**Kick-off memo: tracked bomb disposal robot**

Police bomb teams still walk up to suspect packages because the large robots stay in the truck. They need a small tracked robot with an arm, a gripper and a camera mast, which two people can lift out of a van. We plan 60 a year.

Targets:
- Mass: 40 kg ready to run.
- Size: it passes a 700 mm opening and is at most 950 mm long over the tracks.
- Ground: at least 60 mm clear under the hull, 20-degree ramps, and 1.5 m/s on the way to the scene.
- Handling: it holds 5 kg straight ahead, 500 mm beyond the front of the tracks, and picks packages off the floor there. It grips objects up to 140 mm across and can turn them over.
- Stability: holding 5 kg anywhere the operator is allowed to reach, it stands safely on a 7-degree slope.
- Safety: if power or the control link fails, it stops and neither drops nor lowers its load.
- View: the operator sees the way ahead and the gripper at work.
- Supply: 24 V, 2 hours at an average of 150 W. It charges from the teams' present 29.4 V chargers.
- Environment: outdoors, IP65.
- Control: the teams' present operator case, by radio or Ethernet cable.

Cost: works cost up to 22,000 euros each, with no more than 8,000 euros of tooling for the whole robot.

We are a small builder of special vehicles. We have our own milling, turning, sheet metal, welding and printing, and suppliers for castings, forgings, mouldings, extrusions, gears, coatings and circuit boards. Standard drives and electronics may be bought.

# The design

**1. What 5 kg at arm's length costs**

I put the arm's turning axis 170 mm behind the hull's middle (decision 2). The track front is then 583 mm ahead of it, so the brief needs 1,083 mm of reach. An upper arm of 670, a forearm of 150 and 212 to the palm, plus the fingers, give 1,188 mm with the fingers shut and 1,199 open.

My mass estimates are 7.2 kg for the upper arm with its drives, 2.3 for the forearm and 2.65 for wrist and gripper. Stretched level, the shoulder carries:
- load: 5 × 9.81 × 1.20 = 59 N m
- arm: 24 + 17 + 25 = 66 N m
- total: 125 N m

**2. The arm stands at the rear, and pays for it astern**

A waist in the hull's middle would shorten the arm. But its 160 mm turntable would leave only 238 mm of hull in front, and the battery and electronics need a hatch 294 long. At the rear, the turret's weight also helps against tipping forward.

The price is that the waist stands only 100 mm ahead of the rear axle. I estimate that 2 kg at full reach astern would tip the robot. The controller therefore limits reach to 900 mm sideways and 400 mm behind.

**3. Tracks without a track mould**

A one-piece moulded track needs a large mould for 120 belts a year, which the tooling limit rules out. I buy an endless 75 × 1,800 toothed belt with threaded inserts and screw 30 rubber lugs to each. The one small lug mould then makes 3,600 a year, and a worn lug changes with two screws.

- A 13 mm rib on the belt runs in a groove in every wheel and keeps the track on.
- The idler slides 30 mm back, so that the rib lifts over the wheels.
- The sprocket moves 36 × 20 = 720 mm a turn. At 150 rpm that is 1.8 m/s.
- A 20-degree ramp with 51 kg needs 171 N, plus about 47 N of rolling drag. Two motors of 14 N m give 2 × 14 / 0.1146 = 244 N.

**4. A screwed hull, not a welded tub**

Welding would pull the axle seats out of line. Two 6.35 mm side plates carry the wheels. A bent 1.9 mm belly and a 6.35 mm top close the box. Pockets lighten the thick plates down to a 2 mm skin.

**5. Joints that hold without power**

A linear actuator at the shoulder would lose its lever before the joint finished the 180-degree swing that I want for stowing. Strain-wave gears are light but cost more and can be driven backwards. I choose single-start worms on bought bronze wheels, with a spring brake on each motor. At an assumed worm efficiency of 0.45:

| Joint | Needs | Motor and worm give | Rated |
|---|---|---|---|
| Waist, 7° slope | 125 × sin 7° = 15 N m | 2.5 × 36 × 0.45 = 40 | 40 |
| Shoulder | 125 N m | 8.6 × 50 × 0.45 = 194 | 150 |
| Elbow | 35 N m | 5.5 × 36 × 0.45 = 89 | 70 |
| Wrist pitch | 22.5 N m | 2.5 × 36 × 0.45 = 40 | 24 |

Wrist roll uses a spur pair of 26 and 52 teeth. Its rated 10 N m turns 5 kg held 200 mm off the axis.

Two 400 N gas springs act 64 mm from the shoulder axis when the arm is level. They take 51 N m off the motor, but the joint holds without them.

At 150 N m the shoulder worm pushes with 150 / 0.05 = 3 kN. Two 30 × 55 bearings share the reaction. At the waist a crossed roller ring takes the arm's tilting moment, and the lower shaft bearing floats.

**6. The arm tubes are also the motor housings**

The shoulder motor lies in a 44.45 mm square tube with 2 mm walls, and the elbow motor in a 50.8 mm tube that slides over it for 70 mm. At the first row of screw holes the section modulus is about 3,720 mm³, so 125 N m gives 34 MPa. At the holes' edges it is up to three times that, 102 MPa. 6061-T6 yields at about 275.

**7. Fingers that stay parallel**

Scissor fingers would squeeze a 140 mm package out at the tips. Parallel links of 112 mm open to 160 mm between the pads.

A lead screw pulls a nut with 1,100 N. The cranks turn this into at least 1,100 / 2 × (42 × cos 38.8°) / (112 × cos 28.8°) = 183 N a finger, before pin friction. With rubber at a friction of 0.3, two pads hold about 110 N against the load's 49 N. The Tr8 × 1.5 thread locks itself, so the gripper needs no brake.

**8. Leads that survive turning**

The waist turns 340 degrees, so the harness lies in two slack turns of a flat spiral beneath it and rises through the hollow shaft. It loops round the shoulder and runs inside the tubes. The forearm's leads pass the elbow motor outside the tube and go through the elbow shaft. Only the endless wrist roll needs a slip ring.

A 24 V, 15.6 Ah battery holds 374 Wh. The stop button or a lost link opens the contactor, and the brakes fall in.

**Making 60 a year**
- Joint housings: milled from 6061 block. Dies for about ten different castings would break the tooling limit.
- Hull sides and top, lids and flat covers: laser-cut 6061, then bored, pocketed or countersunk where needed.
- Belly, tray, battery strap: laser-cut 5052, bent.
- Palm, cranks, links: laser-cut 7075 with reamed pivots and hard anodising.
- Worms, shafts, spur gears: 42CrMo4. The worms' threads and the gears are hardened.
- Idlers and road wheels: turned acetal. Sprockets: turned and milled 6061.
- Deck frame: mitred lengths of one 6063 extrusion.
- Bought: motors, worm wheels, bearings, belts, gas springs, cameras, servo drivers, computer, radio.

**Assembly and service**
1. Fit lamps to the belly, then the left side with its motor, hubs and track guide.
2. Slide in the loaded tray and close with the right side.
3. Fit the wheels, work the belts on with the idlers run back, screw on the lugs and tension.
4. Build the waist drive under the hull top and fit both.
5. Add turntable, shoulder, elbow, forearm and wrist, threading the harness.
6. Build up the gripper, then add the mast.
7. Strap in the battery and latch the deck.

For service, two latches free the deck, which draws forward and lifts off once its camera lead is unplugged. The battery comes out upward after four screws and its plug. To take the arm off, switch the robot off, pull the plug beneath the arm connector, and let one person hold the arm while the other undoes the four screws in the brackets' feet, as its 12 kg hang well ahead of them and would tip it forward. Then lift it off its dowels.

**Check against the brief**
- Mass 40 kg: **missed**. My estimate is about 46 kg. The hull with its tracks and drives makes up about 28 kg of it. The arm therefore comes off, so that two people lift 46 − 12 = 34 kg out of the van. Thread-locked screws would have to be broken loose and locked afresh each time, so its brackets stand on four M6 screws with wedge-locking washers, in steel thread inserts. Between bracket and gas spring only 18 mm is free, too little for hand knobs, and the screws take a 5 mm key from the robot's kit. Before release the teams must agree to 46 kg ready to run and to the minutes that refitting the arm costs at the scene.
- Opening 700 mm: met, 591 over the lugs.
- Length 950 mm: met, 826 over the tracks, and about 832 with the idlers fully forward.
- Clearance 60 mm: met, 68 under the screw heads.
- Ramp 20 degrees: met on drive force, 244 N against 218. Grip and balance to be tested.
- Speed 1.5 m/s: met, 1.8 with the arm folded. With the arm out I limit it to 0.4.
- 5 kg at 500 mm ahead: met, 605 with the fingers shut. Wrist pitch has the least margin, 22.5 of 24 N m with the load centred between the pads. Should the hand turn out heavier than I estimate, motor and worm give 40, and the wheel's flanks go from 430 MPa to their limit of 520 only at 24 × (520 / 430)² = 35 N m.
- Floor pick-up there: met with little to spare, about 510 mm ahead of the tracks with the fingers shut and the idlers fully forward.
- Objects of 140 mm: met, 160. Turning them over: met, the roll is endless.
- Slope of 7 degrees: **missed**. I estimate 22 degrees ahead, 10 sideways and 9 astern inside the envelope, which is still to be tested. But only software enforces that envelope, and no mechanical stop backs it up. Before release the robot needs a monitor, independent of the controller, that stops the arm before it leaves the envelope. Its own angle sensors on the joints, the room and leads for them, and the margin that the arm needs to stop have still to be worked out. The model has no such monitor.
- Holding on power or link loss: met. Tracks, waist, shoulder, elbow and both wrist axes have brakes, and the gripper's screw locks itself, as its lead angle of 3.8° is below the friction angle of about 6°. The roll's brake has the least to spare, 10 × 2 = 20 N m against 10. The tracks' brakes hold 2 × 40 / 0.1146 = 698 N against the ramp's 171.
- View: cameras on mast, deck, elbow and hand. To be tested with operators.
- 24 V and 2 hours at 150 W: met with a new battery at room temperature, 374 / 150 = 2.5 hours. Frost and age can use up the 20% to spare, so the run time in the cold has to be measured, and the capacity at which a battery is replaced has to be set. Charging at 29.4 V: to be tested with the teams' chargers, through a socket fused at 7.5 A.
- IP65: to be tested. Lids lie on sealant, the deck on a gasket, and the joints have seals or sealed bearings.
- Operator case: radio and Ethernet socket fitted. To be tested.
- Cost: not costed. Before release the 22,000 euros need a priced parts list, and the 8,000 of tooling need quotes for the lug mould and the extrusion die. Bought belts, drives and worm wheels, milled housings, and tooling for only the lug and the deck's profile serve it.

design.py (build123d, millimetres) builds the pieces and their assembly, and ends with product, the parts list, where each made piece names the folder of its shop programs. Its other words: bodies: what moves as one, the first standing still; joins: how the copies of a body hold; joints: a tree, each at 0 in the pose drawn; stops: copies that meet at the end of a range; loops: pins that close a linkage; couples: gears, screws, belts and cables; cables: drawn only; order: each copy with the way it comes from, and how far; show: about six seconds of the product at work; yearly: how many are made in a year; spec: the ratings, loads, sizes and flows of such a product; drives: what moves each axis; tools: tool points with their payload. Part 1 of 5:

FILE: design.py
"""Tracked bomb disposal robot: two lugged tracks, a five-axis arm with a parallel gripper, and a folding camera mast."""
import math
from contextlib import contextmanager
from functools import cache

from build123d import *


# ---------------------------------------------------------------- stock and standards
T16, T14, T11, T3_16, T1_4, T5_16, T3_8, T1_2 = 1.52, 1.9, 3.04, 4.76, 6.35, 7.94, 9.53, 12.7  # sheet and plate
FOAM_T = 3
PITCH = {2.5: 0.45, 3: 0.5, 4: 0.7, 5: 0.8, 6: 1.0, 8: 1.25}
CLEAR = {2.5: 2.9, 3: 3.4, 4: 4.5, 5: 5.5, 6: 6.6, 8: 9.0}
CAP_HEAD = {2.5: 4.5, 3: 5.5, 4: 7.0, 5: 8.5, 6: 10.0}
BEARINGS = {"686": (6, 13, 5), "6702": (15, 21, 4), "6801": (12, 21, 5), "6802": (15, 24, 5), "6803": (17, 26, 5), "6805": (25, 37, 7), "6806": (30, 42, 7), "6005": (25, 47, 12), "6006": (30, 55, 13),
            "798": (8, 19, 6), "71800": (10, 19, 5), "7201": (12, 32, 10)}  # the last three are angular contact bearings, for the worms' thrust
KEYS = {3: (3, 1.8, 1.4), 5: (5, 3.0, 2.3), 8: (7, 4.0, 3.3)}  # DIN 6885 by width: height, depth in the shaft, depth in the hub
SLIP, SEAT = 0.04, 0.02  # a pilot is this much under its bore, and a turned shaft under its bearings and hubs
TIGHT, WORM_SEAT = 0.015, 12.01  # a pressed bearing's bore is this much under its ring (N7); a worm's seat is 12 k5
DOWEL_FIT = 0.02  # and a dowel's hole this much under the dowel
FLOAT = 0.015  # the bore in which an outer ring slides is this much over it (H7)
LEAD_IN = 0.4
EDGE_BREAK = 0.3  # cut edges that a hand meets are chamfered or tumbled by this much
WAYS = {"+X": (1, 0, 0), "-X": (-1, 0, 0), "+Y": (0, 1, 0), "-Y": (0, -1, 0), "+Z": (0, 0, 1), "-Z": (0, 0, -1)}


def polar(radius, degrees):
    return radius * math.cos(math.radians(degrees)), radius * math.sin(math.radians(degrees))


def ring(circle, count, first=0):
    return [polar(circle / 2, first + 360 * k / count) for k in range(count)]


def corners(a, b, centre=(0, 0)):
    return [(centre[0] + i * a, centre[1] + j * b) for i in (-1, 1) for j in (-1, 1)]


def mirrored(points):
    """A right half of an outline, closed by its mirror image."""
    return [*points, *[(-p[0], *p[1:]) for p in reversed(points) if p[0]]]


YAW, UPPER_ANGLE, FORE_ANGLE, HAND_ANGLE, FINGER_ANGLE, CAMERA_DIP = 1.5, 35, -6, -45, 6, 14

# ---------------------------------------------------------------- tracks: ATN20 belt, 1800 long, with M5 inserts in its teeth
GAUGE, WHEELBASE = 500, 540
TOOTH_PITCH, SPROCKET_TEETH, BELT_TEETH, BELT_W, TOOTH_H = 20, 36, 90, 75, 5
PITCH_R = SPROCKET_TEETH * TOOTH_PITCH / (2 * math.pi)
TIP_R = round(PITCH_R - 1.4, 1)
ROOT_R, BACK_R = TIP_R - TOOTH_H, TIP_R + 3
LUG_EVERY, LUG_H, LUG_W, LUG_L, LUG_BASE, LUG_EAR, LUG_SCREW, LUG_SEAT = 3, 27, 91, 42, 4.5, 22, 22, 16.5
LUG_EAR_T = 5
LUG_SHANK, LUG_THREAD = (6, 16), 6  # a shoulder screw seats on the belt's insert, and its head sinks 0.5 into the rubber
LUG_CROWN = [(36, 17, LUG_BASE), (23, 11, LUG_H)]  # half width, half length, height
LUG_CORE = [(15.5, 14, 0), (12.5, 8, LUG_H - 4.5)]  # hollow under the crown
AXLE_Z = BACK_R + LUG_H
ROAD_R = 80  # middle wheel
ROAD_Z = AXLE_Z - ROOT_R + ROAD_R
TAKE_UP = (-6, 30)  # the idler slides forward to tension the track, and so far back that the belt's rib (1722 round) lifts over idler and sprocket (1716)
RIB_W, RIB_H, GROOVE_W, GROOVE_H = 13, 6, 14.5, 6.5  # the belt's guide rib stands above its teeth and runs in a groove of each wheel
GUIDE_T, GUIDE_POSTS = 8, [(-115, 172), (115, 172)]

# ---------------------------------------------------------------- hull
HULL_X, HULL_Y, HULL_TOP, HULL_FLOOR, CHIN = 170, 318, 192, 70, 38
BELLY_T, BELLY_R, SIDE_T, TOP_T = T14, 3, T1_4, T1_4
SIDE_TOP, SIDE_MID, INNER_X, INNER_Y = HULL_TOP - TOP_T, HULL_X - SIDE_T / 2, HULL_X - SIDE_T, HULL_Y - BELLY_T
FLOOR_SCREWS, TOP_SCREWS = range(-250, 251, 100), (-300, -210, -130, -50, 30, 95, 160, 295)
WALL_SCREWS = [(s * SIDE_MID, z) for s in (-1, 1) for z in (122, 170)] + [(x, HULL_TOP - TOP_T / 2) for x in (-90, 0, 90)]
LAMPS = [(x, 158) for x in (-23, 0, 23)]
HATCH = (-138, 138, -300, -6)
SKIN = 2  # under the pockets that lighten the sides and the top from inside
SIDE_POCKETS = [[(x, y, 7) for x, y in corners_of] for corners_of in (
    [(-203, 99), (-188, 99), (-188, 85), (-82, 85), (-82, 99), (-40, 99), (-40, 174), (-100, 174), (-100, 160), (-130, 160), (-130, 174), (-155, 174), (-155, 122), (-178, 122), (-178, 174), (-203, 174)],
    [(-30, 150), (30, 150), (30, 174), (-30, 174)],
    [(40, 85), (106, 85), (106, 99), (134, 99), (134, 85), (232, 85), (232, 174), (130, 174), (130, 160), (100, 160), (100, 174), (40, 174)])]
TOP_POCKETS = [(-104, -58, 4, 96), (-50, 50, 4, 96), (58, 104, 4, 96), (-158, -58, 232, 306), (-50, 50, 244, 306), (58, 144, 232, 306), (-154, -86, 150, 184), (86, 154, 110, 180),
               (-158, -112, 74, 110), (-159, -143, -294, -12), (143, 159, -294, -12)]
AXLE_PILOT, AXLE_BOLTS = 50, ring(70, 4, 45)  # the face of a 60 frame gearbox
AXLES = {"idler": (-WHEELBASE / 2, AXLE_Z), "road wheel": (0, ROAD_Z), "sprocket": (WHEELBASE / 2, AXLE_Z)}
IDLER_BOLTS = corners(*polar(35, 67))  # on the same circle, above and below the slot in which the idler's pilot slides
SLIDE_FRONT, SLIDE_REAR, SLIDE_HALF, JACK_GAP, JACK_L, JACK_SCREWS = 38, 65, 39, TAKE_UP[1] + 2, 60, (-10, 10)
JACK_Y = -WHEELBASE / 2 + SLIDE_REAR + JACK_GAP
TRAY_Z, TRAY_Y, TRAY_FLANGE, TRAY_SCREWS = 78, (-247, 150), 17, [(y, 89) for y in (-200, -70, 120)]
TRAY_TOP = TRAY_Z + T14
TRAY_WINDOWS = [(-78, -8, -215, -115), (8, 78, -215, -115), (-106, -34, -84, -20), (34, 106, -84, -20), (-148, -78, 76, 138), (78, 148, 76, 138), (-150, -124, -84, -16), (124, 150, -78, -16), (-50, 50, 90, 126)]
BATTERY, BATTERY_AT, STRAP_W, STRAP_FOOT = (180, 125, 72), (0, -165), 40, 18
STRAP_INSIDE, STRAP_R = (BATTERY[0] / 2 + 1, BATTERY[2] + 2), 2
STRAP_SCREWS = corners(BATTERY[0] / 2 + 12, 11)
STRAP_NUTS = [(BATTERY_AT[0] + x, BATTERY_AT[1] + y) for x, y in STRAP_SCREWS]
BATTERY_STOP, STOP_FOOT_SCREWS = (42, 15.5, 22), [(-30, 9.5), (30, 9.5)]  # half its width, its foot, its height
BATTERY_STOP_Y = BATTERY[1] / 2 + 0.5
STOP_NUTS = [(BATTERY_AT[0] + x, BATTERY_AT[1] + s * (BATTERY_STOP_Y + y)) for s in (-1, 1) for x, y in STOP_FOOT_SCREWS]
UNITS = {"Fuse block": ((34, 58, 26), [(0, -46)]), "Contactor": ((34, 48, 46), [(135, -188)]), "Fuse holder": ((24, 44, 22), [(135, -118)]), "Radio": ((40, 96, 22), [(-135, -160)]),
         "Servo driver": ((70, 50, 24), [(x, 30) for x in (-117, -39, 39, 117)]), "Computer": ((130, 52, 26), [(0, 108)])}
UNIT_EAR, UNIT_FOOT, FUSE_WAYS = 5, 2.5, range(-10, 26, 7)
BOARD, BOARD_HOLES, STANDOFF_H = (100, 52, 1.6), corners(46, 22), 6
BOARDS_AT = {"Power board": (70, -55), "Axis board": (-70, -55)}
POWER_PLUGS = {"supply": (43, 0), "computer": (-32, 20), "radio": (-19, 20), "cameras": (-4, 20), "key": (16, 20), "stop": (32, 20),
               "lamps": (-28, -20), "enable": (-8, -20), "coil": (28, -20)}
AXIS_PLUGS = {"supply": (-45, 3), "bus": (11, 7), "camera 1": (26.5, 7), "camera 2": (38, 7), "motor 1": (-33, 21), "motor 2": (-19, 21), "motor 3": (-6, 21),
              **{f"{kind} {k + 1}": (8 + 12 * k, y) for k in range(3) for kind, y in (("sensor", 21), ("angle", 14))}}
PANEL = {"Stop button": (-122, 58, 16), "Key switch": (-122, 135, 16), "Tether socket": (-122, 200, 16), "Vent": (122, 58, 12), "Charge socket": (122, 92, 16), "Mast gland": (105, 198, 12)}

# ---------------------------------------------------------------- silver deck
DECK_X, DECK_HALF, DECK_GAP, RAIL_H, RAIL_WALL, RAIL_LIP = 150, 164, 2, 42, 3, 6
DECK_Y, DECK_Z = DECK_HALF - HULL_Y, HULL_TOP + DECK_GAP
RAIL = [(0, 0), (RAIL_LIP, 0), (RAIL_LIP, 11), (RAIL_WALL, 11), (RAIL_WALL, 38), (RAIL_LIP, 38), (RAIL_LIP, RAIL_H), (0, RAIL_H)]
POST = 15.875
POST_IN = RAIL_LIP + POST / 2
END_SCREW_Z, SIDE_SCREW_Z, DRIVE_CAMERA_Z = 28, 18, 24
LATCH_X, LATCH_SCREWS = DECK_X - POST_IN, (132, 150)
TOE_OUT, TOE_TOP, KEEPER_RAMP, KEEPER_SCREWS = 20, 17, (6, 1.5), [(-8, 0), (8, 0)]  # a toe on each rear post slides under a keeper's ramp, which squeezes the gasket
KEEPER_H, KEEPERS = DECK_GAP + TOE_TOP + 5, [(s * LATCH_X, DECK_Y + DECK_HALF - RAIL_LIP + TOE_OUT + 7) for s in (-1, 1)]

# ---------------------------------------------------------------- wheel hubs, measured outward from the hull side
WHEEL_MID = GAUGE / 2 - HULL_X
WHEEL_IN, WHEEL_OUT, WEB_IN, WEB_OUT, TOOTH_BAND = WHEEL_MID - BELT_W / 2, WHEEL_MID + BELT_W / 2, WHEEL_MID - 3, WHEEL_MID + 3, 12
HUB_END = WEB_IN - 7
HUB_BEARINGS, HUB_BOLTS, HUB_PILOT = (2, HUB_END - 7), ring(44, 6), 30

# ---------------------------------------------------------------- worm gearing (module, worm pitch diameter, half its thread)
BIG_WORM, SMALL_WORM = (2, 25, 18), (1.25, 15, 11)
ELBOW_TEETH, SHOULDER_TEETH, WRIST_TEETH, BACKLASH = 36, 50, 36, 0.12  # backlash in modules
ELBOW_A, SHOULDER_A = ((BIG_WORM[0] * z + BIG_WORM[1]) / 2 for z in (ELBOW_TEETH, SHOULDER_TEETH))
WRIST_A = (SMALL_WORM[0] * WRIST_TEETH + SMALL_WORM[1]) / 2
CASE, MOTOR_FACE, WORM_STUB = 43, 85, 17  # from the mesh to the case's ends and to the gearmotor's face
CAP_HALF, CAP_SCREW = 20, 15.5
WORM_PILOT, WORM_PILOT_L = 31.95, 3  # a gearmotor's mount centres in the worm's bore, and backs its bearing
WORM_NEAR = CASE - WORM_PILOT_L
ARM_MOTOR_D, ARM_MOTOR_PILOT, ARM_MOTOR_BOLTS = 36, 22, ring(28, 4, 45)
FLANGE_BOLTS, FLANGE_PILOT, HUB = ring(35, 6, 30), 20, 11
HEAD_SCREWS, WHEEL_WEB = (-6, 6), 2.75
KEY_PAIR = (1, -1)  # waist, shoulder and elbow carry their torque on two keys, at +x and -x

# ---------------------------------------------------------------- waist
WAIST_Y, WAIST_Z, RING_H = 170, 165, 15
RING_OUTER_BOLTS, RING_INNER_BOLTS = ring(105, 8, 22.5), ring(65, 8, 22.5)  # crossed roller ring 55 x 120 x 15
RING_DOWELS, WAIST_BEARING = ring(120 + 4 + SEAT, 3, 30), -HUB - 8.2  # three dowels centre the ring on the housing's pilot
WAIST_PILOT, WAIST_BOTTOM, WAIST_SCREWS = 85, -21, [(s * 36, y) for s in (-1, 1) for y in (-74, 55)]
TABLE_D, TABLE_Z, TABLE_H = 160, HULL_TOP + RING_H, 12
TABLE_BOLTS = ring(38, 4, 45)
HARNESS = {"shoulder motor": (3.2, -1, 5), "shoulder encoder": (0, -4.8, 2.5), "elbow motor": (0, 3.8, 4), "arm bus": (-3.2, -1, 5)}  # x, y and diameter in the shaft's bore
HARNESS_SEAL, SPIRAL = (-22, -10), (52, 18)  # the harness's slack spiral under the shaft: outer and inner radius

# ---------------------------------------------------------------- shoulder: x along the arm, y above it, z to the left of the axis
SHOULDER_Z, ROOT_HALF, ROOT_SPLIT = 322, 29, 25
ROOT_END, ROOT_TAIL, ROOT_LOW, ROOT_HIGH, ROOT_BORE = 61, -47, -86, 59, 108
THRUST_FACE, PINION_BEARING = ROOT_END - 3, ROOT_END - 5.5  # the front wall backs the worm's bearing all round, and holds the pinion's
ROOT = [(ROOT_END, ROOT_LOW), (ROOT_END, ROOT_HIGH), (-ROOT_HIGH, ROOT_HIGH, 20), (-ROOT_HIGH, -26, 10), (ROOT_TAIL, -37, 8.5), (ROOT_TAIL, ROOT_LOW)]
ROOT_SCREWS = [(48, 52), (-44, 44), (48, -40), (-22, -78), (22, -78)]
GEAR_CASE_END, GEAR_CASE_BOLTS, GEAR_CASE_DOWEL, SHOULDER_MOTOR_FACE = 92, [(44, -17), (44, 17), (-79, -20), (-79, 20)], 44, 88
GEAR_FLOOR, SPIGOT_END = SHOULDER_MOTOR_FACE - 4, GEAR_CASE_END + 46
ROOT_LEAD, GREASE_AT = (-24, -18), -14
GREASE_SCREWS = [(GREASE_AT + s * 18, s * 11) for s in (-1, 1)]
SPUR_MODULE, SPUR_TEETH, SPUR_Z, SPUR_PLAY = 1.25, 25, (62, 76), 0.1  # three like gears from the motor to the worm
SPUR_A, IDLER_HUB, IDLER_PIN = SPUR_MODULE * SPUR_TEETH, (61.2, 76.8), (8, 55, 87)
CONNECTOR_Y, CONNECTOR_SCREWS = (-74, -42), [(-22, -48), (22, -48)]
BRACKET_GAP, BRACKET_FOOT = 30, TABLE_Z + TABLE_H - SHOULDER_Z
BRACKET_SCREWS, BRACKET_DOWELS, BRACKET_LINE = (-31, 31), (-51, 51), 19
CROSS_BAR, SPRING_FOOT, SPRING_Z = (73, 77), (55, -78), 68
SPRING_REST = 63  # the shoulder that a spring's eye lies against
# Force, stroke, and length between the eyes. Each keeps over 5 of stroke spare at both ends: the shoulder's work from 135 to 202, the mast's from 124 to 186
GAS_SPRINGS = {"Gas spring": (400, 80, 208), "Mast stay": (100, 75, 192)}

# ---------------------------------------------------------------- upper arm and elbow
UPPER_ARM, LOWER_TUBE, UPPER_TUBE = 670, (44.45, 2, 3), (50.8, 3, 4)  # square tube: size, wall, corner
COLLAR_AT, COLLAR_L, COLLAR, OVERLAP, SPLICE_SCREWS = 304, 24, 59, 70, (12, 54)
ROOT_TUBE_SCREWS, ROOT_TUBE_OFF, STRAP_AT = (104, 128), 14.5, 128
ELBOW_HALF, ELBOW_LOW, ELBOW_HIGH, ELBOW_BORE, ELBOW_TAPER = 40, -74, 44, 80, 12
ELBOW_RIGHT, ELBOW_LEFT = T11 - ELBOW_HALF, ELBOW_HALF - T16
ELBOW_TUBE_SCREWS, ADAPTER_BOLTS = (64, 77), corners(14, 31)
ELBOW_SIDE_SCREWS = [(-36, 37), (36, 37), (-20, -69), (36, -69)]
ELBOW_BRIGHT_SCREWS, ELBOW_FRONT_SCREWS = [(-66, -15), (-66, 15)], [(y, z) for y in (-33, 37) for z in (-15, 15)]
WORM_HATCH_X, WORM_HATCH_SCREWS = 10, (-17, 17)  # the cover under the elbow worm
CUP_SCREWS, ELBOW_CABLE_Z = ring(73, 3, 80), -31.5
STOP_R, STOP_BOSS, STOP_SECTOR, STOP_SCREWS = 32, 14, (76, 164), [polar(33, a) for a in (92, 148)]  # 3 degrees past each end of the range
ELBOW_OUT = 54  # the output flange's face
EYE_W, EYE_H, EYE_D, EYE_LENS, EYE_LAMP, EYE_LEAD = 50, 62, 44, (29, -12), (32, 16), (28, 0)  # the pale camera
EYE_MOUNTS, EYE_SCREWS, EYE_AT = [(14, -10), (14, -34)], [(5, 26), (45, 26), (45, 0), (9, -11)], (30, -6)
EYE = [(0, -EYE_H / 2, 26), (EYE_W, -EYE_H / 2, 12), (EYE_W, EYE_H / 2, 7), (0, EYE_H / 2, 3)]

# ---------------------------------------------------------------- forearm and wrist
FOREARM, FORE_HALF, FORE_LOW, FORE_HIGH, FORE_TAIL, WRIST_DROP = 150, 29, -37, 39, -34, -9
NOSE_REAR, NOSE_HALF, NOSE_SPLIT, NOSE_BORE = -44, 20, 16, 50
FORE_END = FOREARM + NOSE_REAR - T3_16
FORE = [(FORE_END, FORE_LOW), (FORE_END, FORE_HIGH), (FORE_TAIL, FORE_HIGH, 16), (FORE_TAIL, FORE_LOW, 16)]
FORE_LID_SCREWS = [(-25, 28), (-25, -26), (94, -14), (94, 16), (40, -33)]
FORE_BOARD, FORE_BOLTS = (33, 1), [(y, z) for y in (-28, 30) for z in (-24.5, 24.5)]
NOSE = [(NOSE_REAR, -28), (36, -28, 10), (49, 6, 30), (27, 42.5, 12), (NOSE_REAR, 42.5)]
NOSE_SCREWS, NOSE_BOLTS = [(-35, -4), (-22, 22), (21, 21), (20, -21), (-20, -21)], [(y, z) for y in (-19, 11) for z in (-11, 9)]
WRIST_MOTOR_BOLTS, WRIST_SQUARE, CHEEK_GAP = ring(23, 4, 45), 11.5, 20.5
CHEEK_SCREWS, CHEEK_SLIT, PINCH = [(58, -17), (58, 17)], (2.6, 30), (-15, 9)  # the slit's width and end; the pinch screw and its seat
# along the hand from the wrist pitch axis
CAP_BOSS, CAP_TOP, CAP_FLANGE, ROLL_TOP, ROLL_FLOOR, ROLL_END, ROLL_BACK = 44, 49, 66, 70, 146, 157, 58
ROLL_TEETH, PINION_TEETH, ROLL_BEARINGS = 52, 26, (82, 139)  # module 1
ROLL_A = (ROLL_TEETH + PINION_TEETH) / 2
ROLL_SCREWS, ROLL_DOWELS = [(s * x, y) for s in (-1, 1) for x, y in ((24.5, -24.5), (22.5, 38))], [(-23, 24), (23, 24)]
ROLL_MOTOR_D, ROLL_MOTOR_FACE, ROLL_MOTOR_PILOT, ROLL_MOTOR_BOLTS = 32, ROLL_FLOOR - 3, 16, ring(26, 4, 45)
SLIP_RING_AT, SLIP_RING_L, SLIP_RING_BOLTS = CAP_TOP + 2.5, 13.5, ring(18, 2, 90)
ROLL_STEPS = {112: 33, 132: 31, ROLL_END: FORE_HALF}  # the front steps back twice, out of the camera's view
ROLL = {z: mirrored([(FORE_HALF, -front, 4), (FORE_HALF, 38, 8), (12, ROLL_BACK, 14)]) for z, front in ROLL_STEPS.items()}
ROLL_FRONT = max(ROLL_STEPS.values())
ROLL_RING, ROLL_HEAD = 40, (24.25, 135)  # the encoder's ring, and its read head beside it, 0.75 off
SEAL_GROOVE = (46.8, ROLL_END + 1.8, ROLL_END + 4.45)  # for an O-ring 46 x 2
HAND_CAMERA, HAND_CAMERA_SCREWS, HAND_CAMERA_LEAD = (60, 92, 12), [(-13, 86), (13, 86)], 75  # the camera: from, to, thick

# ---------------------------------------------------------------- gripper
PALM, NECK_END, TONGUE_END, GRIP_MOTOR_FACE = 212, 164, 177, 160
GRIP_MOTOR_BOLTS, PALM_SCREWS, GEAR_SCREW = ring(17, 2), [(-16, -42), (16, -42)], (0, -19.5)
INNER_PIVOT, LINK_GAP, LINK_L, CRANK_L, CRANK_LEAD, PAD_OUT, OPENING = 61, 18, 112, 42, 10, 7, 160
PLATE_IN = 6.65
PLATE_OUT, NUT_HALF, NUT_SCREWS = PLATE_IN + T11, (10, 6, 9.9), (-7, 7)
SHUT_ANGLE, OPEN_ANGLE = (math.degrees(math.asin((INNER_PIVOT - PAD_OUT - half) / LINK_L)) for half in (0, OPENING / 2))
YOKE_SHUT, YOKE_AT, YOKE_OPEN = (-CRANK_L * math.sin(math.radians(a + CRANK_LEAD)) for a in (SHUT_ANGLE, FINGER_ANGLE, OPEN_ANGLE))
JAW_FACE, JAW_SCREWS, GRIP_POINT = -1, [(9, 18), (5.5, 44)], 58
JAW_TIP, PAD_RIB, NOTCH_HALF, NOTCH_FLOOR = 82, 3, 12, 2.5  # the pads run on to the tips, with a vee for round work
STICK_D, STICK_L = 31, 90

# ---------------------------------------------------------------- mast: heights from its folding hinge
MAST_X, MAST_Y, MAST_Z, MAST_FOLD, MAST_TUBE = 166, 240, 224, 72, (22.225, 1.6)
MAST_FOOT_SCREWS, MAST_ROOT_TOP, MAST_TOP, STAY_FOOT, STAY_TOP = [(-10, -29), (-10, 18)], 34, 321, (-52, -16), (-24, 168)
MAST_CABLE_HOLES, MAST_PIN, PIN_DRAW = (75, 242), (5, 27), 36  # a pin through foot and root locks the mast upright
HEAD_Z, HEAD_DEPTH, BASE_H, TILT_Z, CHEEK_H = 341, 28, 41, 87, 99
TILT_Y, TILT_RANGE, BASE_STEP = -12, (45, 90), (-17, 27)  # the axis stands forward over a step in the base, so that the camera looks down at the gripper
HEAD_LEFT, HEAD_RIGHT, HEAD_OUT, CAMERA_HALF = -43, 19, 51.5, 27
HEAD_SIDE_SCREWS, BASE_LID_SCREWS, TILT_LID_SCREWS = [(-19, 6), (19, 6)], [(-35, -12), (-38, 23), (-20, 23)], [(-23, 20), (23, 20), (-23, 54), (12, 93)]
CAMERA_LEAD, TILT_LEAD = (-28, 10), (-9, 28)
SERVO_SCREWS, HEAD_PLUG, WHIP_AT, WHIP_L, WHIP_SCREWS = [(-8, 17), (8, 17)], -32, (46, 38), 290, [(28, -12), (44, -12)]


# ================================================================ features
def outline(points, plane=Plane.XY):
    """A face through (x, y) or (x, y, corner radius)."""
    if sum(a[0] * b[1] - b[0] * a[1] for a, b in zip(points, [*points[1:], points[0]])) < 0:
        points = points[::-1]
    face = Face(Wire.make_polygon([p[:2] for p in points]))
    for p in points:
        if len(p) > 2:
            face = face.fillet_2d(p[2], [face.vertices().sort_by_distance(p[:2])[0]])
    return plane * face


def level(z):
    return Plane.XY.offset(z)


def slab(points, z0, z1, mode=Mode.ADD, plane=Plane.XY):
    extrude(outline(points, plane.offset(z0)), z1 - z0, dir=plane.z_dir, mode=mode)


def block(x0, x1, y0, y1, z0, z1, radius=0, mode=Mode.ADD, plane=Plane.XY):
    slab([(x, y, radius) if radius else (x, y) for x, y in ((x0, y0), (x1, y0), (x1, y1), (x0, y1))], z0, z1, mode, plane)


def disc(d, z0, z1, at=(0, 0), mode=Mode.ADD, plane=Plane.XY):
    add(plane * Solid.make_cylinder(d / 2, z1 - z0, Plane((*at, z0))), mode=mode)


def slot(a, b, width, z0, z1, mode=Mode.SUBTRACT, plane=Plane.XY):
    with BuildSketch() as shape:
        SlotCenterPoint((Vector(a) + Vector(b)) / 2, b, width)
    extrude(plane.offset(z0) * shape.sketch, z1 - z0, dir=plane.z_dir, mode=mode)


def arc_slot(centre, radius, start, sweep, width, z0, z1):
    with BuildSketch() as shape:
        SlotArc(Edge.make_three_point_arc(*(Vector(centre) + Vector(polar(radius, start + sweep * k / 2)) for k in range(3))), width)
    extrude(level(z0) * shape.sketch, z1 - z0, dir=(0, 0, 1), mode=Mode.SUBTRACT)


def broken(profile, size=LEAD_IN):
    """A lathe profile of (diameter, z) with its square outside corners chamfered."""
    points, out = [Vector(d / 2, z) for d, z in profile], []
    sense = sum(a.cross(b).Z for a, b in zip(points, points[1:] + points[:1]))
    for before, p, after in zip(points[-1:] + points, points, points[1:] + points[:1]):
        u, v = p - before, after - p
        sharp = p.X > 0 and u.cross(v).Z * sense > 0 and abs(u.dot(v)) < 1e-6 and min(u.length, v.length) > 2.4 * size
        out += [p - u.normalized() * size, p + v.normalized() * size] if sharp else [p]
    return [(round(2 * p.X, 3), round(p.Y, 3)) for p in out]


def stepped(*steps, bore=0):
    """A lathe profile from steps of (diameter, z from, z to) with a plain bore."""
    return [(bore, steps[0][1]), *[(d, z) for d, z0, z1 in steps for z in (z0, z1)], (bore, steps[-1][2])]


def half_section(profile):
    return outline([(d / 2, z) for d, z in profile], Plane.XZ)


def mouths(way, height, points):
    """Places on the face that looks along way, z out of the work; points give the other two coordinates in the order x, y, z."""
    k = "XYZ".index(way[1])
    return [Location(Plane((*p[:k], height, *p[k:]), x_dir=(0, 1, 0) if k == 0 else (1, 0, 0), z_dir=WAYS[way])) for p in points]


def sink(profile, way, height, points=((0, 0),)):
    cutter = Solid.revolve(half_section([(0, 0), *profile, (0, profile[-1][1])]), 360, Axis.Z)
    add([cutter.moved(at) for at in mouths(way, height, points)], mode=Mode.SUBTRACT)


def holes(d, depth, way, height, points=((0, 0),)):
    sink([(d, 0), (d, -depth)], way, height, points)


def seat(d, depth, way, height, points=((0, 0),)):
    """A bore that fits, with its lead-in."""
    sink([(d + 2 * LEAD_IN, 0), (d, -LEAD_IN), (d, -depth)], way, height, points)


def reamed(d, depth, way, height, points=((0, 0),)):
    """A blind seat for a pin, drilled deeper than the reamer goes."""
    seat(d, depth, way, height, points)
    holes(round(d - 0.2, 1), depth + 1.5, way, height, points)


def tapped(m, depth, way, height, points=((0, 0),)):
    """A blind thread, with the tap drill two pitches deeper."""
    core = round(m - PITCH[m], 2 if m < 3 else 1)
    sink([(m, 0), (m, -depth), (core, -depth), (core, -depth - 2 * PITCH[m])], way, height, points)


def counterbored(m, depth, sunk, way, height, points=((0, 0),)):
    d = math.ceil(CAP_HEAD[m] * 2 + 0.9) / 2
    sink([(d, 0), (d, -sunk), (CLEAR[m], -sunk), (CLEAR[m], -depth)], way, height, points)


def countersunk(m, depth, way, height, points=((0, 0),)):
    sink([(2.24 * m, 0), (CLEAR[m], (CLEAR[m] - 2.24 * m) / 2), (CLEAR[m], -depth)], way, height, points)


def keyway(width, bore, z0, z1, sides=(1,)):
    for s in sides:
        block(0, s * (bore / 2 + KEYS[width][2]), -width / 2, width / 2, z0, z1, mode=Mode.SUBTRACT)


def keyseat(width, shaft, z0, z1, mode=Mode.SUBTRACT, sides=(1,)):
    """The seat of a round-ended key on the +x or -x side of a shaft; added, it is the key itself."""
    floor = shaft / 2 - KEYS[width][1]
    for s in sides:
        slot((0, z0 + width / 2), (0, z1 - width / 2), width, *sorted((s * floor, s * (floor + KEYS[width][0]))), mode, Plane.YZ)


def gear_face(module, teeth, backlash):
    """Involute teeth of 20 degrees, the first one on +x."""
    pitch, angle = module * teeth / 2, math.radians(20)
    base, tip, root = pitch * math.cos(angle), pitch + module, pitch - 1.25 * module
    involute = lambda a: math.tan(a) - a
    half = lambda r: math.degrees((math.pi * module / 2 - backlash) / (2 * pitch) + involute(angle) - involute(math.acos(min(base / r, 1))))
    edges = []
    for k in range(teeth):
        at = 360 * k / teeth
        rise, fall = ([polar(r, at + s * half(r)) for r in (root, pitch, tip)[::-s]] for s in (-1, 1))
        edges += [Edge.make_three_point_arc(*rise), Edge.make_line(rise[-1], fall[0]), Edge.make_three_point_arc(*fall),
                  Edge.make_line(fall[-1], polar(root, at + 360 / teeth - half(root)))]
    return Face(Wire(edges))


def throated_section(worm, teeth, z):
    """A worm wheel's teeth at z from its middle, as the worm's thread sweeps them out; the first tooth is on +x."""
    module, d, _ = worm
    pitch, apart, slope = module * teeth / 2, (module * teeth + d) / 2, math.tan(math.radians(20))
    root = apart - math.sqrt((d / 2 + 1.25 * module) ** 2 - z ** 2)
    tip = min(apart - math.sqrt((d / 2 - module) ** 2 - z ** 2), pitch + 1.5 * module)

    def flank(r, side):
        swept = []
        for k in range(-120, 121):
            x, y = polar(r, k / 4)
            out = math.hypot(apart - x, z)
            if out < d / 2 + 1.26 * module:
                half = (math.pi / 2 + BACKLASH) * module / 2 - (min(out, d / 2 + module) - d / 2) * slope
                swept.append(k / 4 - math.degrees((y - module / 2 * math.atan2(z, apart - x) - side * half) / pitch))
        return max(swept) if side > 0 else min(swept)

    rise, fall = ([(r, flank(r, s) - s * 180 / teeth) for r in (root, (root + tip) / 2, tip)[::s]] for s in (1, -1))
    edges = []
    for k in range(teeth):
        up, down = ([polar(r, a + 360 * k / teeth) for r, a in side] for side in (rise, fall))
        edges += [Edge.make_three_point_arc(*up), Edge.make_line(up[-1], down[0]), Edge.make_three_point_arc(*down),
                  Edge.make_line(down[-1], polar(root, rise[0][1] + 360 * (k + 1) / teeth))]
    return Wire(edges).moved(Pos(0, 0, z))


def worm_thread(worm):
    """Cuts a single right-hand groove, which crosses +x at z = 0."""
    module, d, half = worm
    lead, slope = math.pi * module, math.tan(math.radians(20))
    width = lambda r: lead / 4 + (r - d / 2) * slope
    low, high = d / 2 - 1.25 * module, d / 2 + 1.2 * module
    groove = outline([(low, -width(low)), (high, -width(high)), (high, width(high)), (low, width(low))], Plane.XZ)
    turn = Solid.sweep(groove, Wire([Edge.make_helix(lead, lead, d / 2)]), is_frenet=True)
    count = math.ceil(half / lead + 0.5)
    for k in range(-count, count):
        add(turn.moved(Pos(0, 0, k * lead)), mode=Mode.SUBTRACT)


# ================================================================ hull
def hull_section(inset, top):
    """The belly's line along the hull, that far inside its outer skin."""
    y, z, shift, radius = HULL_Y - inset, HULL_FLOOR + inset, inset * math.tan(math.pi / 8), BELLY_R + BELLY_T - inset
    return mirrored([(HULL_Y - CHIN - shift, z, radius), (y, HULL_FLOOR + CHIN + shift, radius), (y, top)])


@cache
def make_belly():
    with BuildPart() as part:
        slab(hull_section(0, HULL_TOP), -HULL_X, HULL_X, plane=Plane.YZ)
        top = part.faces().sort_by(Axis.Z)[-1].edges()
        chamfer([edge for edge in part.faces().filter_by(Axis.X).edges() if edge not in top], EDGE_BREAK)
        chamfer(part.faces().sort_by(Axis.Z)[-1].edges().filter_by(Axis.X), EDGE_BREAK)
        slab(hull_section(BELLY_T, HULL_TOP), -HULL_X, HULL_X, Mode.SUBTRACT, Plane.YZ)
        holes(CLEAR[3], BELLY_T, "-Z", HULL_FLOOR, [(s * SIDE_MID, y) for s in (-1, 1) for y in FLOOR_SCREWS])
        holes(CLEAR[3], BELLY_T, "+Y", HULL_Y, WALL_SCREWS)
        holes(CLEAR[3], BELLY_T, "-Y", -HULL_Y, WALL_SCREWS)
        holes(8.2, BELLY_T, "-Y", -HULL_Y, LAMPS)
        holes(5.4, BELLY_T, "-Y", -HULL_Y, [(s * LATCH_X, z) for s in (-1, 1) for z in LATCH_SCREWS])  # clinch nuts
    return part.part


def hull_side(s):
    """x runs rearward, y up; s is 1 on the right, -1 on the left."""
    half, bolts = SIDE_T / 2, {name: [(y + a, z + b) for a, b in AXLE_BOLTS] for name, (y, z) in AXLES.items()}
    with BuildPart() as part:
        slab(hull_section(BELLY_T, SIDE_TOP), -half, half)
        for pocket in SIDE_POCKETS:
            slab(pocket, *sorted((-s * half, s * (half - SKIN))), Mode.SUBTRACT)
        seat(AXLE_PILOT, SIDE_T, "+Z" if s < 0 else "-Z", -s * half, [AXLES["sprocket"], AXLES["road wheel"]])
        holes(CLEAR[5], SIDE_T, "+Z", half, bolts["sprocket"])
        holes(5, SIDE_T, "+Z", half, bolts["road wheel"])
        (x, y), (along, up) = AXLES["idler"], max(IDLER_BOLTS)
        for reach, rise, width in ((0, 0, AXLE_PILOT + 0.3), (along, up, CLEAR[5]), (along, -up, CLEAR[5])):
            slot((x - reach + TAKE_UP[0], y + rise), (x + reach + TAKE_UP[1], y + rise), width, -half, half)
        holes(CLEAR[4], SIDE_T, "+Z", half, TRAY_SCREWS + [(JACK_Y + T1_2 / 2, AXLE_Z + z) for z in JACK_SCREWS])
        holes(CLEAR[6], SIDE_T, "+Z", half, GUIDE_POSTS)
        tapped(3, 9, "-Y", HULL_FLOOR + BELLY_T, [(y, 0) for y in FLOOR_SCREWS])
        tapped(3, 7, "+Y", SIDE_TOP, [(y, 0) for y in TOP_SCREWS])
        for way, x in (("-X", -INNER_Y), ("+X", INNER_Y)):
            tapped(3, 7.5, way, x, [(z, 0) for _, z in WALL_SCREWS[:2]])
    return part.part


@cache
def make_left_hull_side():
    return hull_side(-1)


@cache
def make_right_hull_side():
    return hull_side(1)


@cache
def make_hull_top():
    waist = lambda points: [(b, WAIST_Y - a) for a, b in points]
    with BuildPart() as part:
        block(-HULL_X, HULL_X, -INNER_Y, INNER_Y, 0, TOP_T)
        block(*HATCH, 0, TOP_T, 20, Mode.SUBTRACT)
        chamfer(part.faces().sort_by(Axis.Z)[-1].edges(), EDGE_BREAK)
        for pocket in TOP_POCKETS:
            block(*pocket, 0, TOP_T - SKIN, 7, Mode.SUBTRACT)
        seat(WAIST_PILOT, TOP_T, "-Z", 0, [(0, WAIST_Y)])
        holes(4 - DOWEL_FIT, TOP_T, "+Z", TOP_T, waist(RING_DOWELS))
        holes(5, TOP_T, "+Z", TOP_T, waist(RING_OUTER_BOLTS))
        holes(CLEAR[5], TOP_T, "+Z", TOP_T, waist(WAIST_SCREWS))
        holes(CLEAR[3], TOP_T, "+Z", TOP_T, [(s * SIDE_MID, y) for s in (-1, 1) for y in TOP_SCREWS])
        holes(CLEAR[6], TOP_T, "+Z", TOP_T, [(MAST_X + x, MAST_Y + y) for x, y in MAST_FOOT_SCREWS])
        holes(4, TOP_T, "+Z", TOP_T, [(x + dx, y) for x, y in KEEPERS for dx, _ in KEEPER_SCREWS])
        for x, y, d in PANEL.values():
            holes(d, TOP_T, "+Z", TOP_T, [(x, y)])
        for way, y in (("-Y", -INNER_Y), ("+Y", INNER_Y)):
            tapped(3, 7.5, way, y, [(x, TOP_T / 2) for x, _ in WALL_SCREWS[4:]])
    return part.part


def unit_screws(name, at=(0, 0)):
    w, d, _ = UNITS[name][0]
    return [(at[0] + s * (w / 2 - 6), at[1] + s * (d / 2 + UNIT_EAR)) for s in (-1, 1)]


UNIT_NUTS = [p for name, (_, places) in UNITS.items() for at in places for p in unit_screws(name, at)]


@cache
def make_tray():
    """Carries the battery and the electronics."""
    section = lambda inset: mirrored([(INNER_X - inset, TRAY_Z + inset, BELLY_R + T14 - inset), (INNER_X - inset, TRAY_Z + TRAY_FLANGE)])
    with BuildPart() as part:
        slab(section(0), -TRAY_Y[1], -TRAY_Y[0], plane=Plane.XZ)
        slab(section(T14), -TRAY_Y[1], -TRAY_Y[0], Mode.SUBTRACT, Plane.XZ)
        for window in TRAY_WINDOWS:
            block(*window, TRAY_Z, TRAY_TOP, 8, Mode.SUBTRACT)
        holes(5.4, 2 * INNER_X, "+X", INNER_X, TRAY_SCREWS)  # clinch nuts
        holes(5.4, T14, "+Z", TRAY_TOP, STRAP_NUTS + STOP_NUTS)
        holes(4.2, T14, "+Z", TRAY_TOP, UNIT_NUTS)
        holes(4.2, T14, "+Z", TRAY_TOP, [(a + x, b + y) for a, b in BOARDS_AT.values() for x, y in BOARD_HOLES])  # clinch standoffs
    return part.part


@cache
def make_battery_strap():
    (x, h), t, r = STRAP_INSIDE, T16, STRAP_R
    with BuildPart() as part:
        slab(mirrored([(x, h, r), (x, 0, r + t), (x + STRAP_FOOT, 0), (x + STRAP_FOOT, t), (x + t, t, r), (x + t, h + t, r + t)]), -STRAP_W / 2, STRAP_W / 2, plane=Plane.XZ)
        holes(CLEAR[4], t, "+Z", t, STRAP_SCREWS)
    return part.part


@cache
def make_battery_stop():
    """One before the battery and one behind it."""
    (half, foot, high), t, r = BATTERY_STOP, T14, STRAP_R
    with BuildPart() as part:
        slab([(0, high), (0, 0, r + t), (foot, 0), (foot, t), (t, t, r), (t, high)], -half, half, plane=Plane.YZ)
        holes(CLEAR[4], t, "+Z", t, STOP_FOOT_SCREWS)
    return part.part


@cache
def make_battery_pad():
    """Foam under the strap, which squeezes it by a third."""
    with BuildPart() as part:
        block(-80, 80, -STRAP_W / 2, STRAP_W / 2, 0, FOAM_T)
    return part.part


@cache
def make_slide_block():
    """Closes the idler's slots from inside and takes its screws."""
    with BuildPart() as part:
        block(-SLIDE_FRONT, SLIDE_REAR, -SLIDE_HALF, SLIDE_HALF, 0, T5_16, 8)
        block(-SLIDE_FRONT + 6, SLIDE_REAR - 8, -25, 25, SKIN, T5_16, 8, Mode.SUBTRACT)
        holes(5, T5_16, "+Z", T5_16, IDLER_BOLTS)
    return part.part


@cache
def make_jack_block():
    """Holds the screw that tensions the track."""
    with BuildPart() as part:
        block(0, T1_2, -16, 16, 0, T1_2)
        holes(4, T1_2, "+Z", T1_2, [(T1_2 / 2, y) for y in JACK_SCREWS])
        holes(5, T1_2, "+X", T1_2, [(0, T1_2 / 2)])
    return part.part


# ================================================================ deck
def rail(half, screw_z):
    """A mitred length of the deck's profile: x along it, y outward from its inside face."""
    inner = half - RAIL_LIP
    slab(RAIL, -half, half, plane=Plane.YZ)
    slab(mirrored([(inner, 0), (half, RAIL_LIP)]), 0, RAIL_H, Mode.INTERSECT)
    holes(CLEAR[4], RAIL_WALL, "+Y", RAIL_WALL, [(s * (half - POST_IN), screw_z) for s in (-1, 1)])


@cache
def make_side_rail():
    with BuildPart() as part:
        rail(DECK_HALF, SIDE_SCREW_Z)
    return part.part


@cache
def make_rear_rail():
    with BuildPart() as part:
        rail(DECK_X, END_SCREW_Z)
    return part.part


@cache
def make_front_rail():
    with BuildPart() as part:
        rail(DECK_X, END_SCREW_Z)
        holes(14.5, RAIL_WALL, "+Y", RAIL_WALL, [(0, DRIVE_CAMERA_Z)])
        holes(CLEAR[3], RAIL_WALL, "+Y", RAIL_WALL, [(x, DRIVE_CAMERA_Z) for x in (-11.5, 11.5)])
    return part.part


@cache
def make_deck_post():
    with BuildPart() as part:
        block(-POST / 2, POST / 2, -POST / 2, POST / 2, 0, RAIL_H)
        holes(4, POST, "+Y", POST / 2, [(0, END_SCREW_Z)])
        holes(4, POST, "+X", POST / 2, [(0, SIDE_SCREW_Z)])
        tapped(4, 8, "+Z", RAIL_H)
    return part.part


DECK_POSTS = corners(DECK_X - POST_IN, DECK_HALF - POST_IN)


@cache
def make_deck_top():
    with BuildPart() as part:
        block(-DECK_X, DECK_X, -DECK_HALF, DECK_HALF, 0, T16, 2)
        chamfer(part.faces().sort_by(Axis.Z)[-1].edges(), EDGE_BREAK)
        holes(CLEAR[4], T16, "+Z", T16, DECK_POSTS)
    return part.part


@cache
def make_deck_gasket():
    """Closed-cell foam; the latches squeeze it by a third."""
    with BuildPart() as part:
        block(-DECK_X, DECK_X, -DECK_HALF, DECK_HALF, 0, FOAM_T, 2)
        block(10 - DECK_X, DECK_X - 10, 10 - DECK_HALF, DECK_HALF - 10, 0, FOAM_T, 3, Mode.SUBTRACT)
    return part.part


@cache
def make_deck_toe():
    """In the rear rail's coordinates: it stands on the rail's lip, under the post's screw.."""
    lip = RAIL[2][1]
    with BuildPart() as part:
        slab([(RAIL_WALL, lip), (TOE_OUT, lip), (TOE_OUT, TOE_TOP, 3), (RAIL_LIP, TOE_TOP, 2.8), (RAIL_LIP, 34), (RAIL_WALL, 34)], -7.5, 7.5, plane=Plane.YZ)
        holes(CLEAR[4], RAIL_LIP - RAIL_WALL, "+Y", RAIL_LIP, [(0, END_SCREW_Z)])
    return part.part


@cache
def make_deck_keeper():
    """Hooks over a toe of the deck."""
    under, nose = DECK_GAP + TOE_TOP, -TOE_OUT
    with BuildPart() as part:
        slab([(6, 0), (6, KEEPER_H), (nose, KEEPER_H), (nose, under + KEEPER_RAMP[1]), (nose + KEEPER_RAMP[0], under), (-6.7, under, 2.8), (-6.7, 0)], -13, 13, plane=Plane.YZ)
        holes(CLEAR[4], KEEPER_H, "+Z", KEEPER_H, KEEPER_SCREWS)
    return part.part


# ================================================================ running gear
def on_belt(tooth):
    """Where that tooth of the belt lies: the origin on the line of the axles, +x outward."""
    s, arc = (tooth + 0.5) * TOOTH_PITCH, math.pi * PITCH_R
    side, s = divmod(s, WHEELBASE + arc)
    at = Pos(WHEELBASE / 2, 0) * Rot(0, 0, -90 + 180 * s / arc) if s < arc else Pos(WHEELBASE / 2 - (s - arc), 0) * Rot(0, 0, 90)
    return Rot(0, 0, 180 * side) * at


LUG_PLACES = [on_belt(k) * Location(Plane((BACK_R, 0, 0), x_dir=(0, 0, 1), z_dir=(1, 0, 0))) for k in range(1, BELT_TEETH, LUG_EVERY)]


@cache
def make_track_belt():
    tooth = outline([(TIP_R + 1, -7.5), (TIP_R + 1, 7.5), (ROOT_R + 1.2, 5.3), (ROOT_R, 3.6), (ROOT_R, -3.6), (ROOT_R + 1.2, -5.3)])
    with BuildPart() as part:
        with BuildSketch():
            SlotCenterToCenter(WHEELBASE, 2 * BACK_R)
            SlotCenterToCenter(WHEELBASE, 2 * TIP_R, mode=Mode.SUBTRACT)
            add([tooth.moved(on_belt(k)) for k in range(BELT_TEETH)])
        extrude(amount=BELT_W / 2, both=True)
        with BuildSketch():
            SlotCenterToCenter(WHEELBASE, 2 * TIP_R + 1)
            SlotCenterToCenter(WHEELBASE, 2 * (ROOT_R - RIB_H), mode=Mode.SUBTRACT)
        extrude(amount=RIB_W / 2, both=True)
        with Locations(*[at * Pos(x, 0, 0) for at in LUG_PLACES for x in (-LUG_SCREW, LUG_SCREW)]):
            Hole(2.5, BACK_R - ROOT_R + 0.5)
    return part.part


@cache
def make_track_lug():
    """x across the track, z outward from the belt's back. The ears shield the edges of belt and wheels."""
    ear = LUG_W / 2 - LUG_EAR_T
    tapered = lambda rows: [outline([(x, y, 3) for x, y in ((-a, -b), (a, -b), (a, b), (-a, b))], level(z)) for a, b, z in rows]
    with BuildPart() as part:
        block(-LUG_W / 2, LUG_W / 2, -LUG_L / 2, LUG_L / 2, 0, LUG_BASE, 3)
        loft(tapered(LUG_CROWN), ruled=True)
        for x in (ear, -LUG_W / 2):
            slab([(-17, 0), (17, 0), (12, -LUG_EAR, 6), (-12, -LUG_EAR, 6)], x, x + LUG_EAR_T, plane=Plane.YZ)
        loft(tapered(LUG_CORE), ruled=True, mode=Mode.SUBTRACT)
        sink([(11.5, 0), (11.5, LUG_SEAT - LUG_H), (LUG_SHANK[0], LUG_SEAT - LUG_H), (LUG_SHANK[0], -LUG_H)], "+Z", LUG_H, [(-LUG_SCREW, 0), (LUG_SCREW, 0)])
    return part.part


def drum(tread, root, wall, web=WEB_OUT, band=()):
    """A wheel with its web under the belt's middle and a groove for the guide rib; band is the rise at each edge that carries teeth."""
    inside, floor, half = tread - 2 * wall, 2 * (root - GROOVE_H), GROOVE_W / 2
    other = lambda points: [(d, 2 * WHEEL_MID - z) for d, z in reversed(points)]
    outside = [*(band or [(tread, WHEEL_IN)]), (tread, WHEEL_MID - half), (floor, WHEEL_MID - half)]
    under = [(floor - 2 * wall, WHEEL_MID - half - wall), (inside, WHEEL_MID - half - wall), (inside, WHEEL_IN)]
    return broken([*outside, *other(outside), *other(under), (under[0][0], web), (HUB_PILOT, web), (HUB_PILOT, WEB_IN), (under[0][0], WEB_IN), *under])


SPROCKET_WEB = WEB_IN + 4
SPROCKET = drum(214, ROOT_R, 2.5, SPROCKET_WEB, [(2 * TIP_R, WHEEL_IN), (2 * TIP_R, WHEEL_IN + TOOTH_BAND), (214, WHEEL_IN + TOOTH_BAND)])
IDLER, ROAD_WHEEL = drum(2 * ROOT_R, ROOT_R, 4), drum(2 * ROAD_R, ROAD_R, 4)
SPROCKET_GAP = [(TIP_R + 2, -8.7), (TIP_R + 2, 8.7), (ROOT_R, 5.4, 2.1), (ROOT_R, -5.4, 2.1)]


def wheel_holes(circle, d):
    holes(CLEAR[5], WEB_OUT - WEB_IN, "+Z", WEB_OUT, HUB_BOLTS)
    holes(d, WEB_OUT - WEB_IN, "+Z", WEB_OUT, ring(circle, 6, 30))


@cache
def make_sprocket():
    with BuildPart() as part:
        revolve(half_section(SPROCKET), Axis.Z)
        with BuildSketch(level(WHEEL_IN)):
            with PolarLocations(0, SPROCKET_TEETH, 180 / SPROCKET_TEETH):
                add(outline(SPROCKET_GAP))
        extrude(amount=BELT_W, mode=Mode.SUBTRACT)
        wheel_holes(136, 57)
    return part.part


@cache
def make_idler():
    with BuildPart() as part:
        revolve(half_section(IDLER), Axis.Z)
        wheel_holes(138, 53)
        holes(10, WEB_OUT - WEB_IN, "+Z", WEB_OUT, IDLER_BOLTS)  # a key reaches the carrier's screws with the track on
    return part.part


@cache
def make_road_wheel():
    with BuildPart() as part:
        revolve(half_section(ROAD_WHEEL), Axis.Z)
        wheel_holes(98, 34)
    return part.part


@cache
def make_hub_cap():
    """Closes the axle and spreads the load of the wheel's screws."""
    with BuildPart() as part:
        disc(58, 0, T14)
        holes(CLEAR[5], T14, "-Z", 0, HUB_BOLTS)
    return part.part


HUB_SEAT = 37 - TIGHT

CARRIER = broken([(HUB_SEAT, -3), (AXLE_PILOT - SLIP, -3), (AXLE_PILOT - SLIP, 0), (80, 0), (80, 6), (43, 6), (43, 14), (39, 22), (39, HUB_END - 14), (43, HUB_END - 10), (43, HUB_END), (HUB_SEAT, HUB_END), (HUB_SEAT, HUB_BEARINGS[1]),
                  (34, HUB_BEARINGS[1]), (34, HUB_BEARINGS[0] + 7), (HUB_SEAT, HUB_BEARINGS[0] + 7)])
JOURNAL = 25 - SEAT
AXLE = broken([(14, -1.5), (JOURNAL, -1.5), (JOURNAL, 0.7), (23.9, 0.7), (23.9, HUB_BEARINGS[0]), (JOURNAL, HUB_BEARINGS[0]), (JOURNAL, HUB_END), (28.5, HUB_END), (28.5, HUB_END + 1), (56, HUB_END + 1), (56, WEB_IN),
               (HUB_PILOT - SLIP, WEB_IN), (HUB_PILOT - SLIP, WEB_IN + 3.5), (19.5, WEB_IN + 3.5), (19.5, 29), (14, 28)])


@cache
def make_bearing_carrier():
    """The same on all six wheels."""
    with BuildPart() as part:
        revolve(half_section(CARRIER), Axis.Z)
        holes(CLEAR[5], 6, "+Z", 6, AXLE_BOLTS + IDLER_BOLTS)
    return part.part


@cache
def make_axle():
    """Its socket takes the gearbox's 14 mm keyed shaft."""
    with BuildPart() as part:
        revolve(half_section(AXLE), Axis.Z)
        keyway(5, 14, -1.5, 30)
        holes(5, 6, "+Z", WEB_IN, HUB_BOLTS)
    return part.part


@cache
def make_track_guide():
    """Carries the upper run."""
    top = AXLE_Z + ROOT_R - RIB_H - 0.2
    with BuildPart() as part:
        slab(mirrored([(78, top - 19, 16), (104, 160, 8), (126, 160, 8), (152, top - 19, 16), (184, top - 14, 3), (184, top - 5, 3), (162, top, 30)]), -GUIDE_T / 2, GUIDE_T / 2)
        for x in (-115, 115):
            slab([(x, 184, 5), (x + 21, top - 17, 5), (x - 21, top - 17, 5)], -GUIDE_T / 2, GUIDE_T / 2, Mode.SUBTRACT)
        holes(11.2, GUIDE_T, "+Z", GUIDE_T / 2, GUIDE_POSTS)
    return part.part


POST_L = WHEEL_MID - GUIDE_T / 2
GUIDE_POST = broken(stepped((15.875, 0, POST_L), (10.9, POST_L, POST_L + GUIDE_T)))


@cache
def make_guide_post():
    with BuildPart() as part:
        revolve(half_section(GUIDE_POST), Axis.Z)
        tapped(6, 13, "+Z", POST_L + GUIDE_T)
        tapped(6, 13, "-Z", 0)
    return part.part


# ================================================================ worm gearing
def worm_blank(near, far):
    """The drive stub is on +z; near and far are the bearings' outer faces."""
    module, d, half = BIG_WORM
    end = 0.5 - far
    outside = stepped((WORM_SEAT, end, 10 - far), (18, 10 - far, -half), (d + 2 * module, -half, half), (18, half, near - 10), (WORM_SEAT, near - 10, near), (10 - SEAT, near, near + WORM_STUB))
    return broken([(0, end + 2.5), (2.9, end), *outside[1:]])  # with its centre hole


ELBOW_WORM, SHOULDER_WORM = worm_blank(WORM_NEAR, CASE), worm_blank(THRUST_FACE, -ROOT_TAIL)
WRIST_WORM = broken(stepped((8 - SEAT, -20.5, -15), (11.4, -15, -SMALL_WORM[2]), (SMALL_WORM[1] + 2 * SMALL_WORM[0], -SMALL_WORM[2], SMALL_WORM[2]), (11.4, SMALL_WORM[2], -NOSE_REAR - 5), (10 - SEAT, -NOSE_REAR - 5, -NOSE_REAR - 0.3)))


@cache
def make_joint_worm():
    with BuildPart() as part:
        revolve(half_section(ELBOW_WORM), Axis.Z)
        worm_thread(BIG_WORM)
        keyseat(3, 10, WORM_NEAR + 3, WORM_NEAR + 15)
    return part.part


@cache
def make_shoulder_worm():
    with BuildPart() as part:
        revolve(half_section(SHOULDER_WORM), Axis.Z)
        worm_thread(BIG_WORM)
        keyseat(3, 10, ROOT_END, ROOT_END + 12)
    return part.part


@cache
def make_wrist_worm():
    with BuildPart() as part:
        revolve(half_section(WRIST_WORM), Axis.Z)
        worm_thread(SMALL_WORM)
        block(-6, 6, -1.55, 1.55, -NOSE_REAR - 6, -NOSE_REAR, mode=Mode.SUBTRACT)  # takes the gearmotor's tang
    return part.part


def worm_wheel(worm, teeth, half, hub_d, collar_d, hub, bore, key, keys=KEY_PAIR, rim=0):
    """The bronze rim's throat wraps the worm and touches it along a line; the steel hub takes the keys, and its collars touch only the bearings' inner rings."""
    add(Solid.make_loft([throated_section(worm, teeth, half * k / 2) for k in range(-2, 3)]))
    if rim:
        holes(rim, half - WHEEL_WEB, "+Z", half)
        holes(rim, half - WHEEL_WEB, "-Z", -half)
    disc(hub_d, 1.5 - hub, hub - 1.5)
    disc(collar_d, -hub, hub)
    seat(bore, hub, "+Z", hub)
    seat(bore, hub, "-Z", -hub)
    keyway(key, bore, -hub, hub, keys)


@cache
def make_joint_wheel():
    with BuildPart() as part:
        worm_wheel(BIG_WORM, ELBOW_TEETH, 8, hub_d=40, collar_d=31, hub=HUB, bore=25, key=8, rim=58)
    return part.part


@cache
def make_shoulder_wheel():
    with BuildPart() as part:
        worm_wheel(BIG_WORM, SHOULDER_TEETH, 9, hub_d=48, collar_d=36, hub=13, bore=30, key=8, rim=86)
    return part.part


@cache
def make_wrist_wheel():
    with BuildPart() as part:
        worm_wheel(SMALL_WORM, WRIST_TEETH, 5.5, hub_d=26, collar_d=17.8, hub=13, bore=15, key=5, keys=(1,))
    return part.part


COUPLING_L, COUPLING_BORE = MOTOR_FACE - WORM_NEAR - 3, 10 + SEAT
COUPLING = broken(stepped((17.462, 0, COUPLING_L), bore=COUPLING_BORE))


@cache
def make_coupling_sleeve():
    with BuildPart() as part:
        revolve(half_section(COUPLING), Axis.Z)
        keyway(3, 10, 0, COUPLING_L)
    return part.part


@cache
def make_worm_cap():
    with BuildPart() as part:
        block(-CAP_HALF, CAP_HALF, -CAP_HALF, CAP_HALF, 0, T3_16, 4)
        holes(25, 1, "-Z", 0)  # clears the inner ring
        countersunk(3, T3_16, "+Z", T3_16, corners(CAP_SCREW, CAP_SCREW))
    return part.part


def motor_seat(z):
    """Takes an arm gearmotor on the face at z, its screws from the spigot that centres it on the worm, and the coupling between."""
    disc(WORM_PILOT, -WORM_PILOT_L, 0)
    holes(19, z + WORM_PILOT_L, "+Z", z)
    seat(ARM_MOTOR_PILOT, 2.5, "+Z", z)
    holes(25, 1, "-Z", -WORM_PILOT_L)  # clears the inner ring
    counterbored(3, z + WORM_PILOT_L, 8 + WORM_PILOT_L, "-Z", -WORM_PILOT_L, ARM_MOTOR_BOLTS)


def head_screws(radius, degrees):
    """The two screws of an encoder's read head."""
    return [tuple(Vector(radius, y).rotate(Axis.Z, degrees))[:2] for y in HEAD_SCREWS]


def output_shaft(face, flange, shoulder, clip, end):
    """A hollow joint shaft; z = 0 is the worm wheel's middle."""
    return broken(stepped((JOURNAL, end, clip - 1.3), (23.9, clip - 1.3, clip), (JOURNAL, clip, shoulder), (32, shoulder, face - flange), (45, face - flange, face), (FLANGE_PILOT - SLIP, face, face + 3), bore=14))


# ================================================================ waist
WAIST_OUT = TABLE_Z - 3 - WAIST_Z
WAIST_SHAFT, ELBOW_SHAFT = output_shaft(WAIST_OUT, 10, HUB, -HUB, WAIST_BOTTOM - 5), output_shaft(ELBOW_OUT, 13, HUB + 12, -HUB - 12, -28)
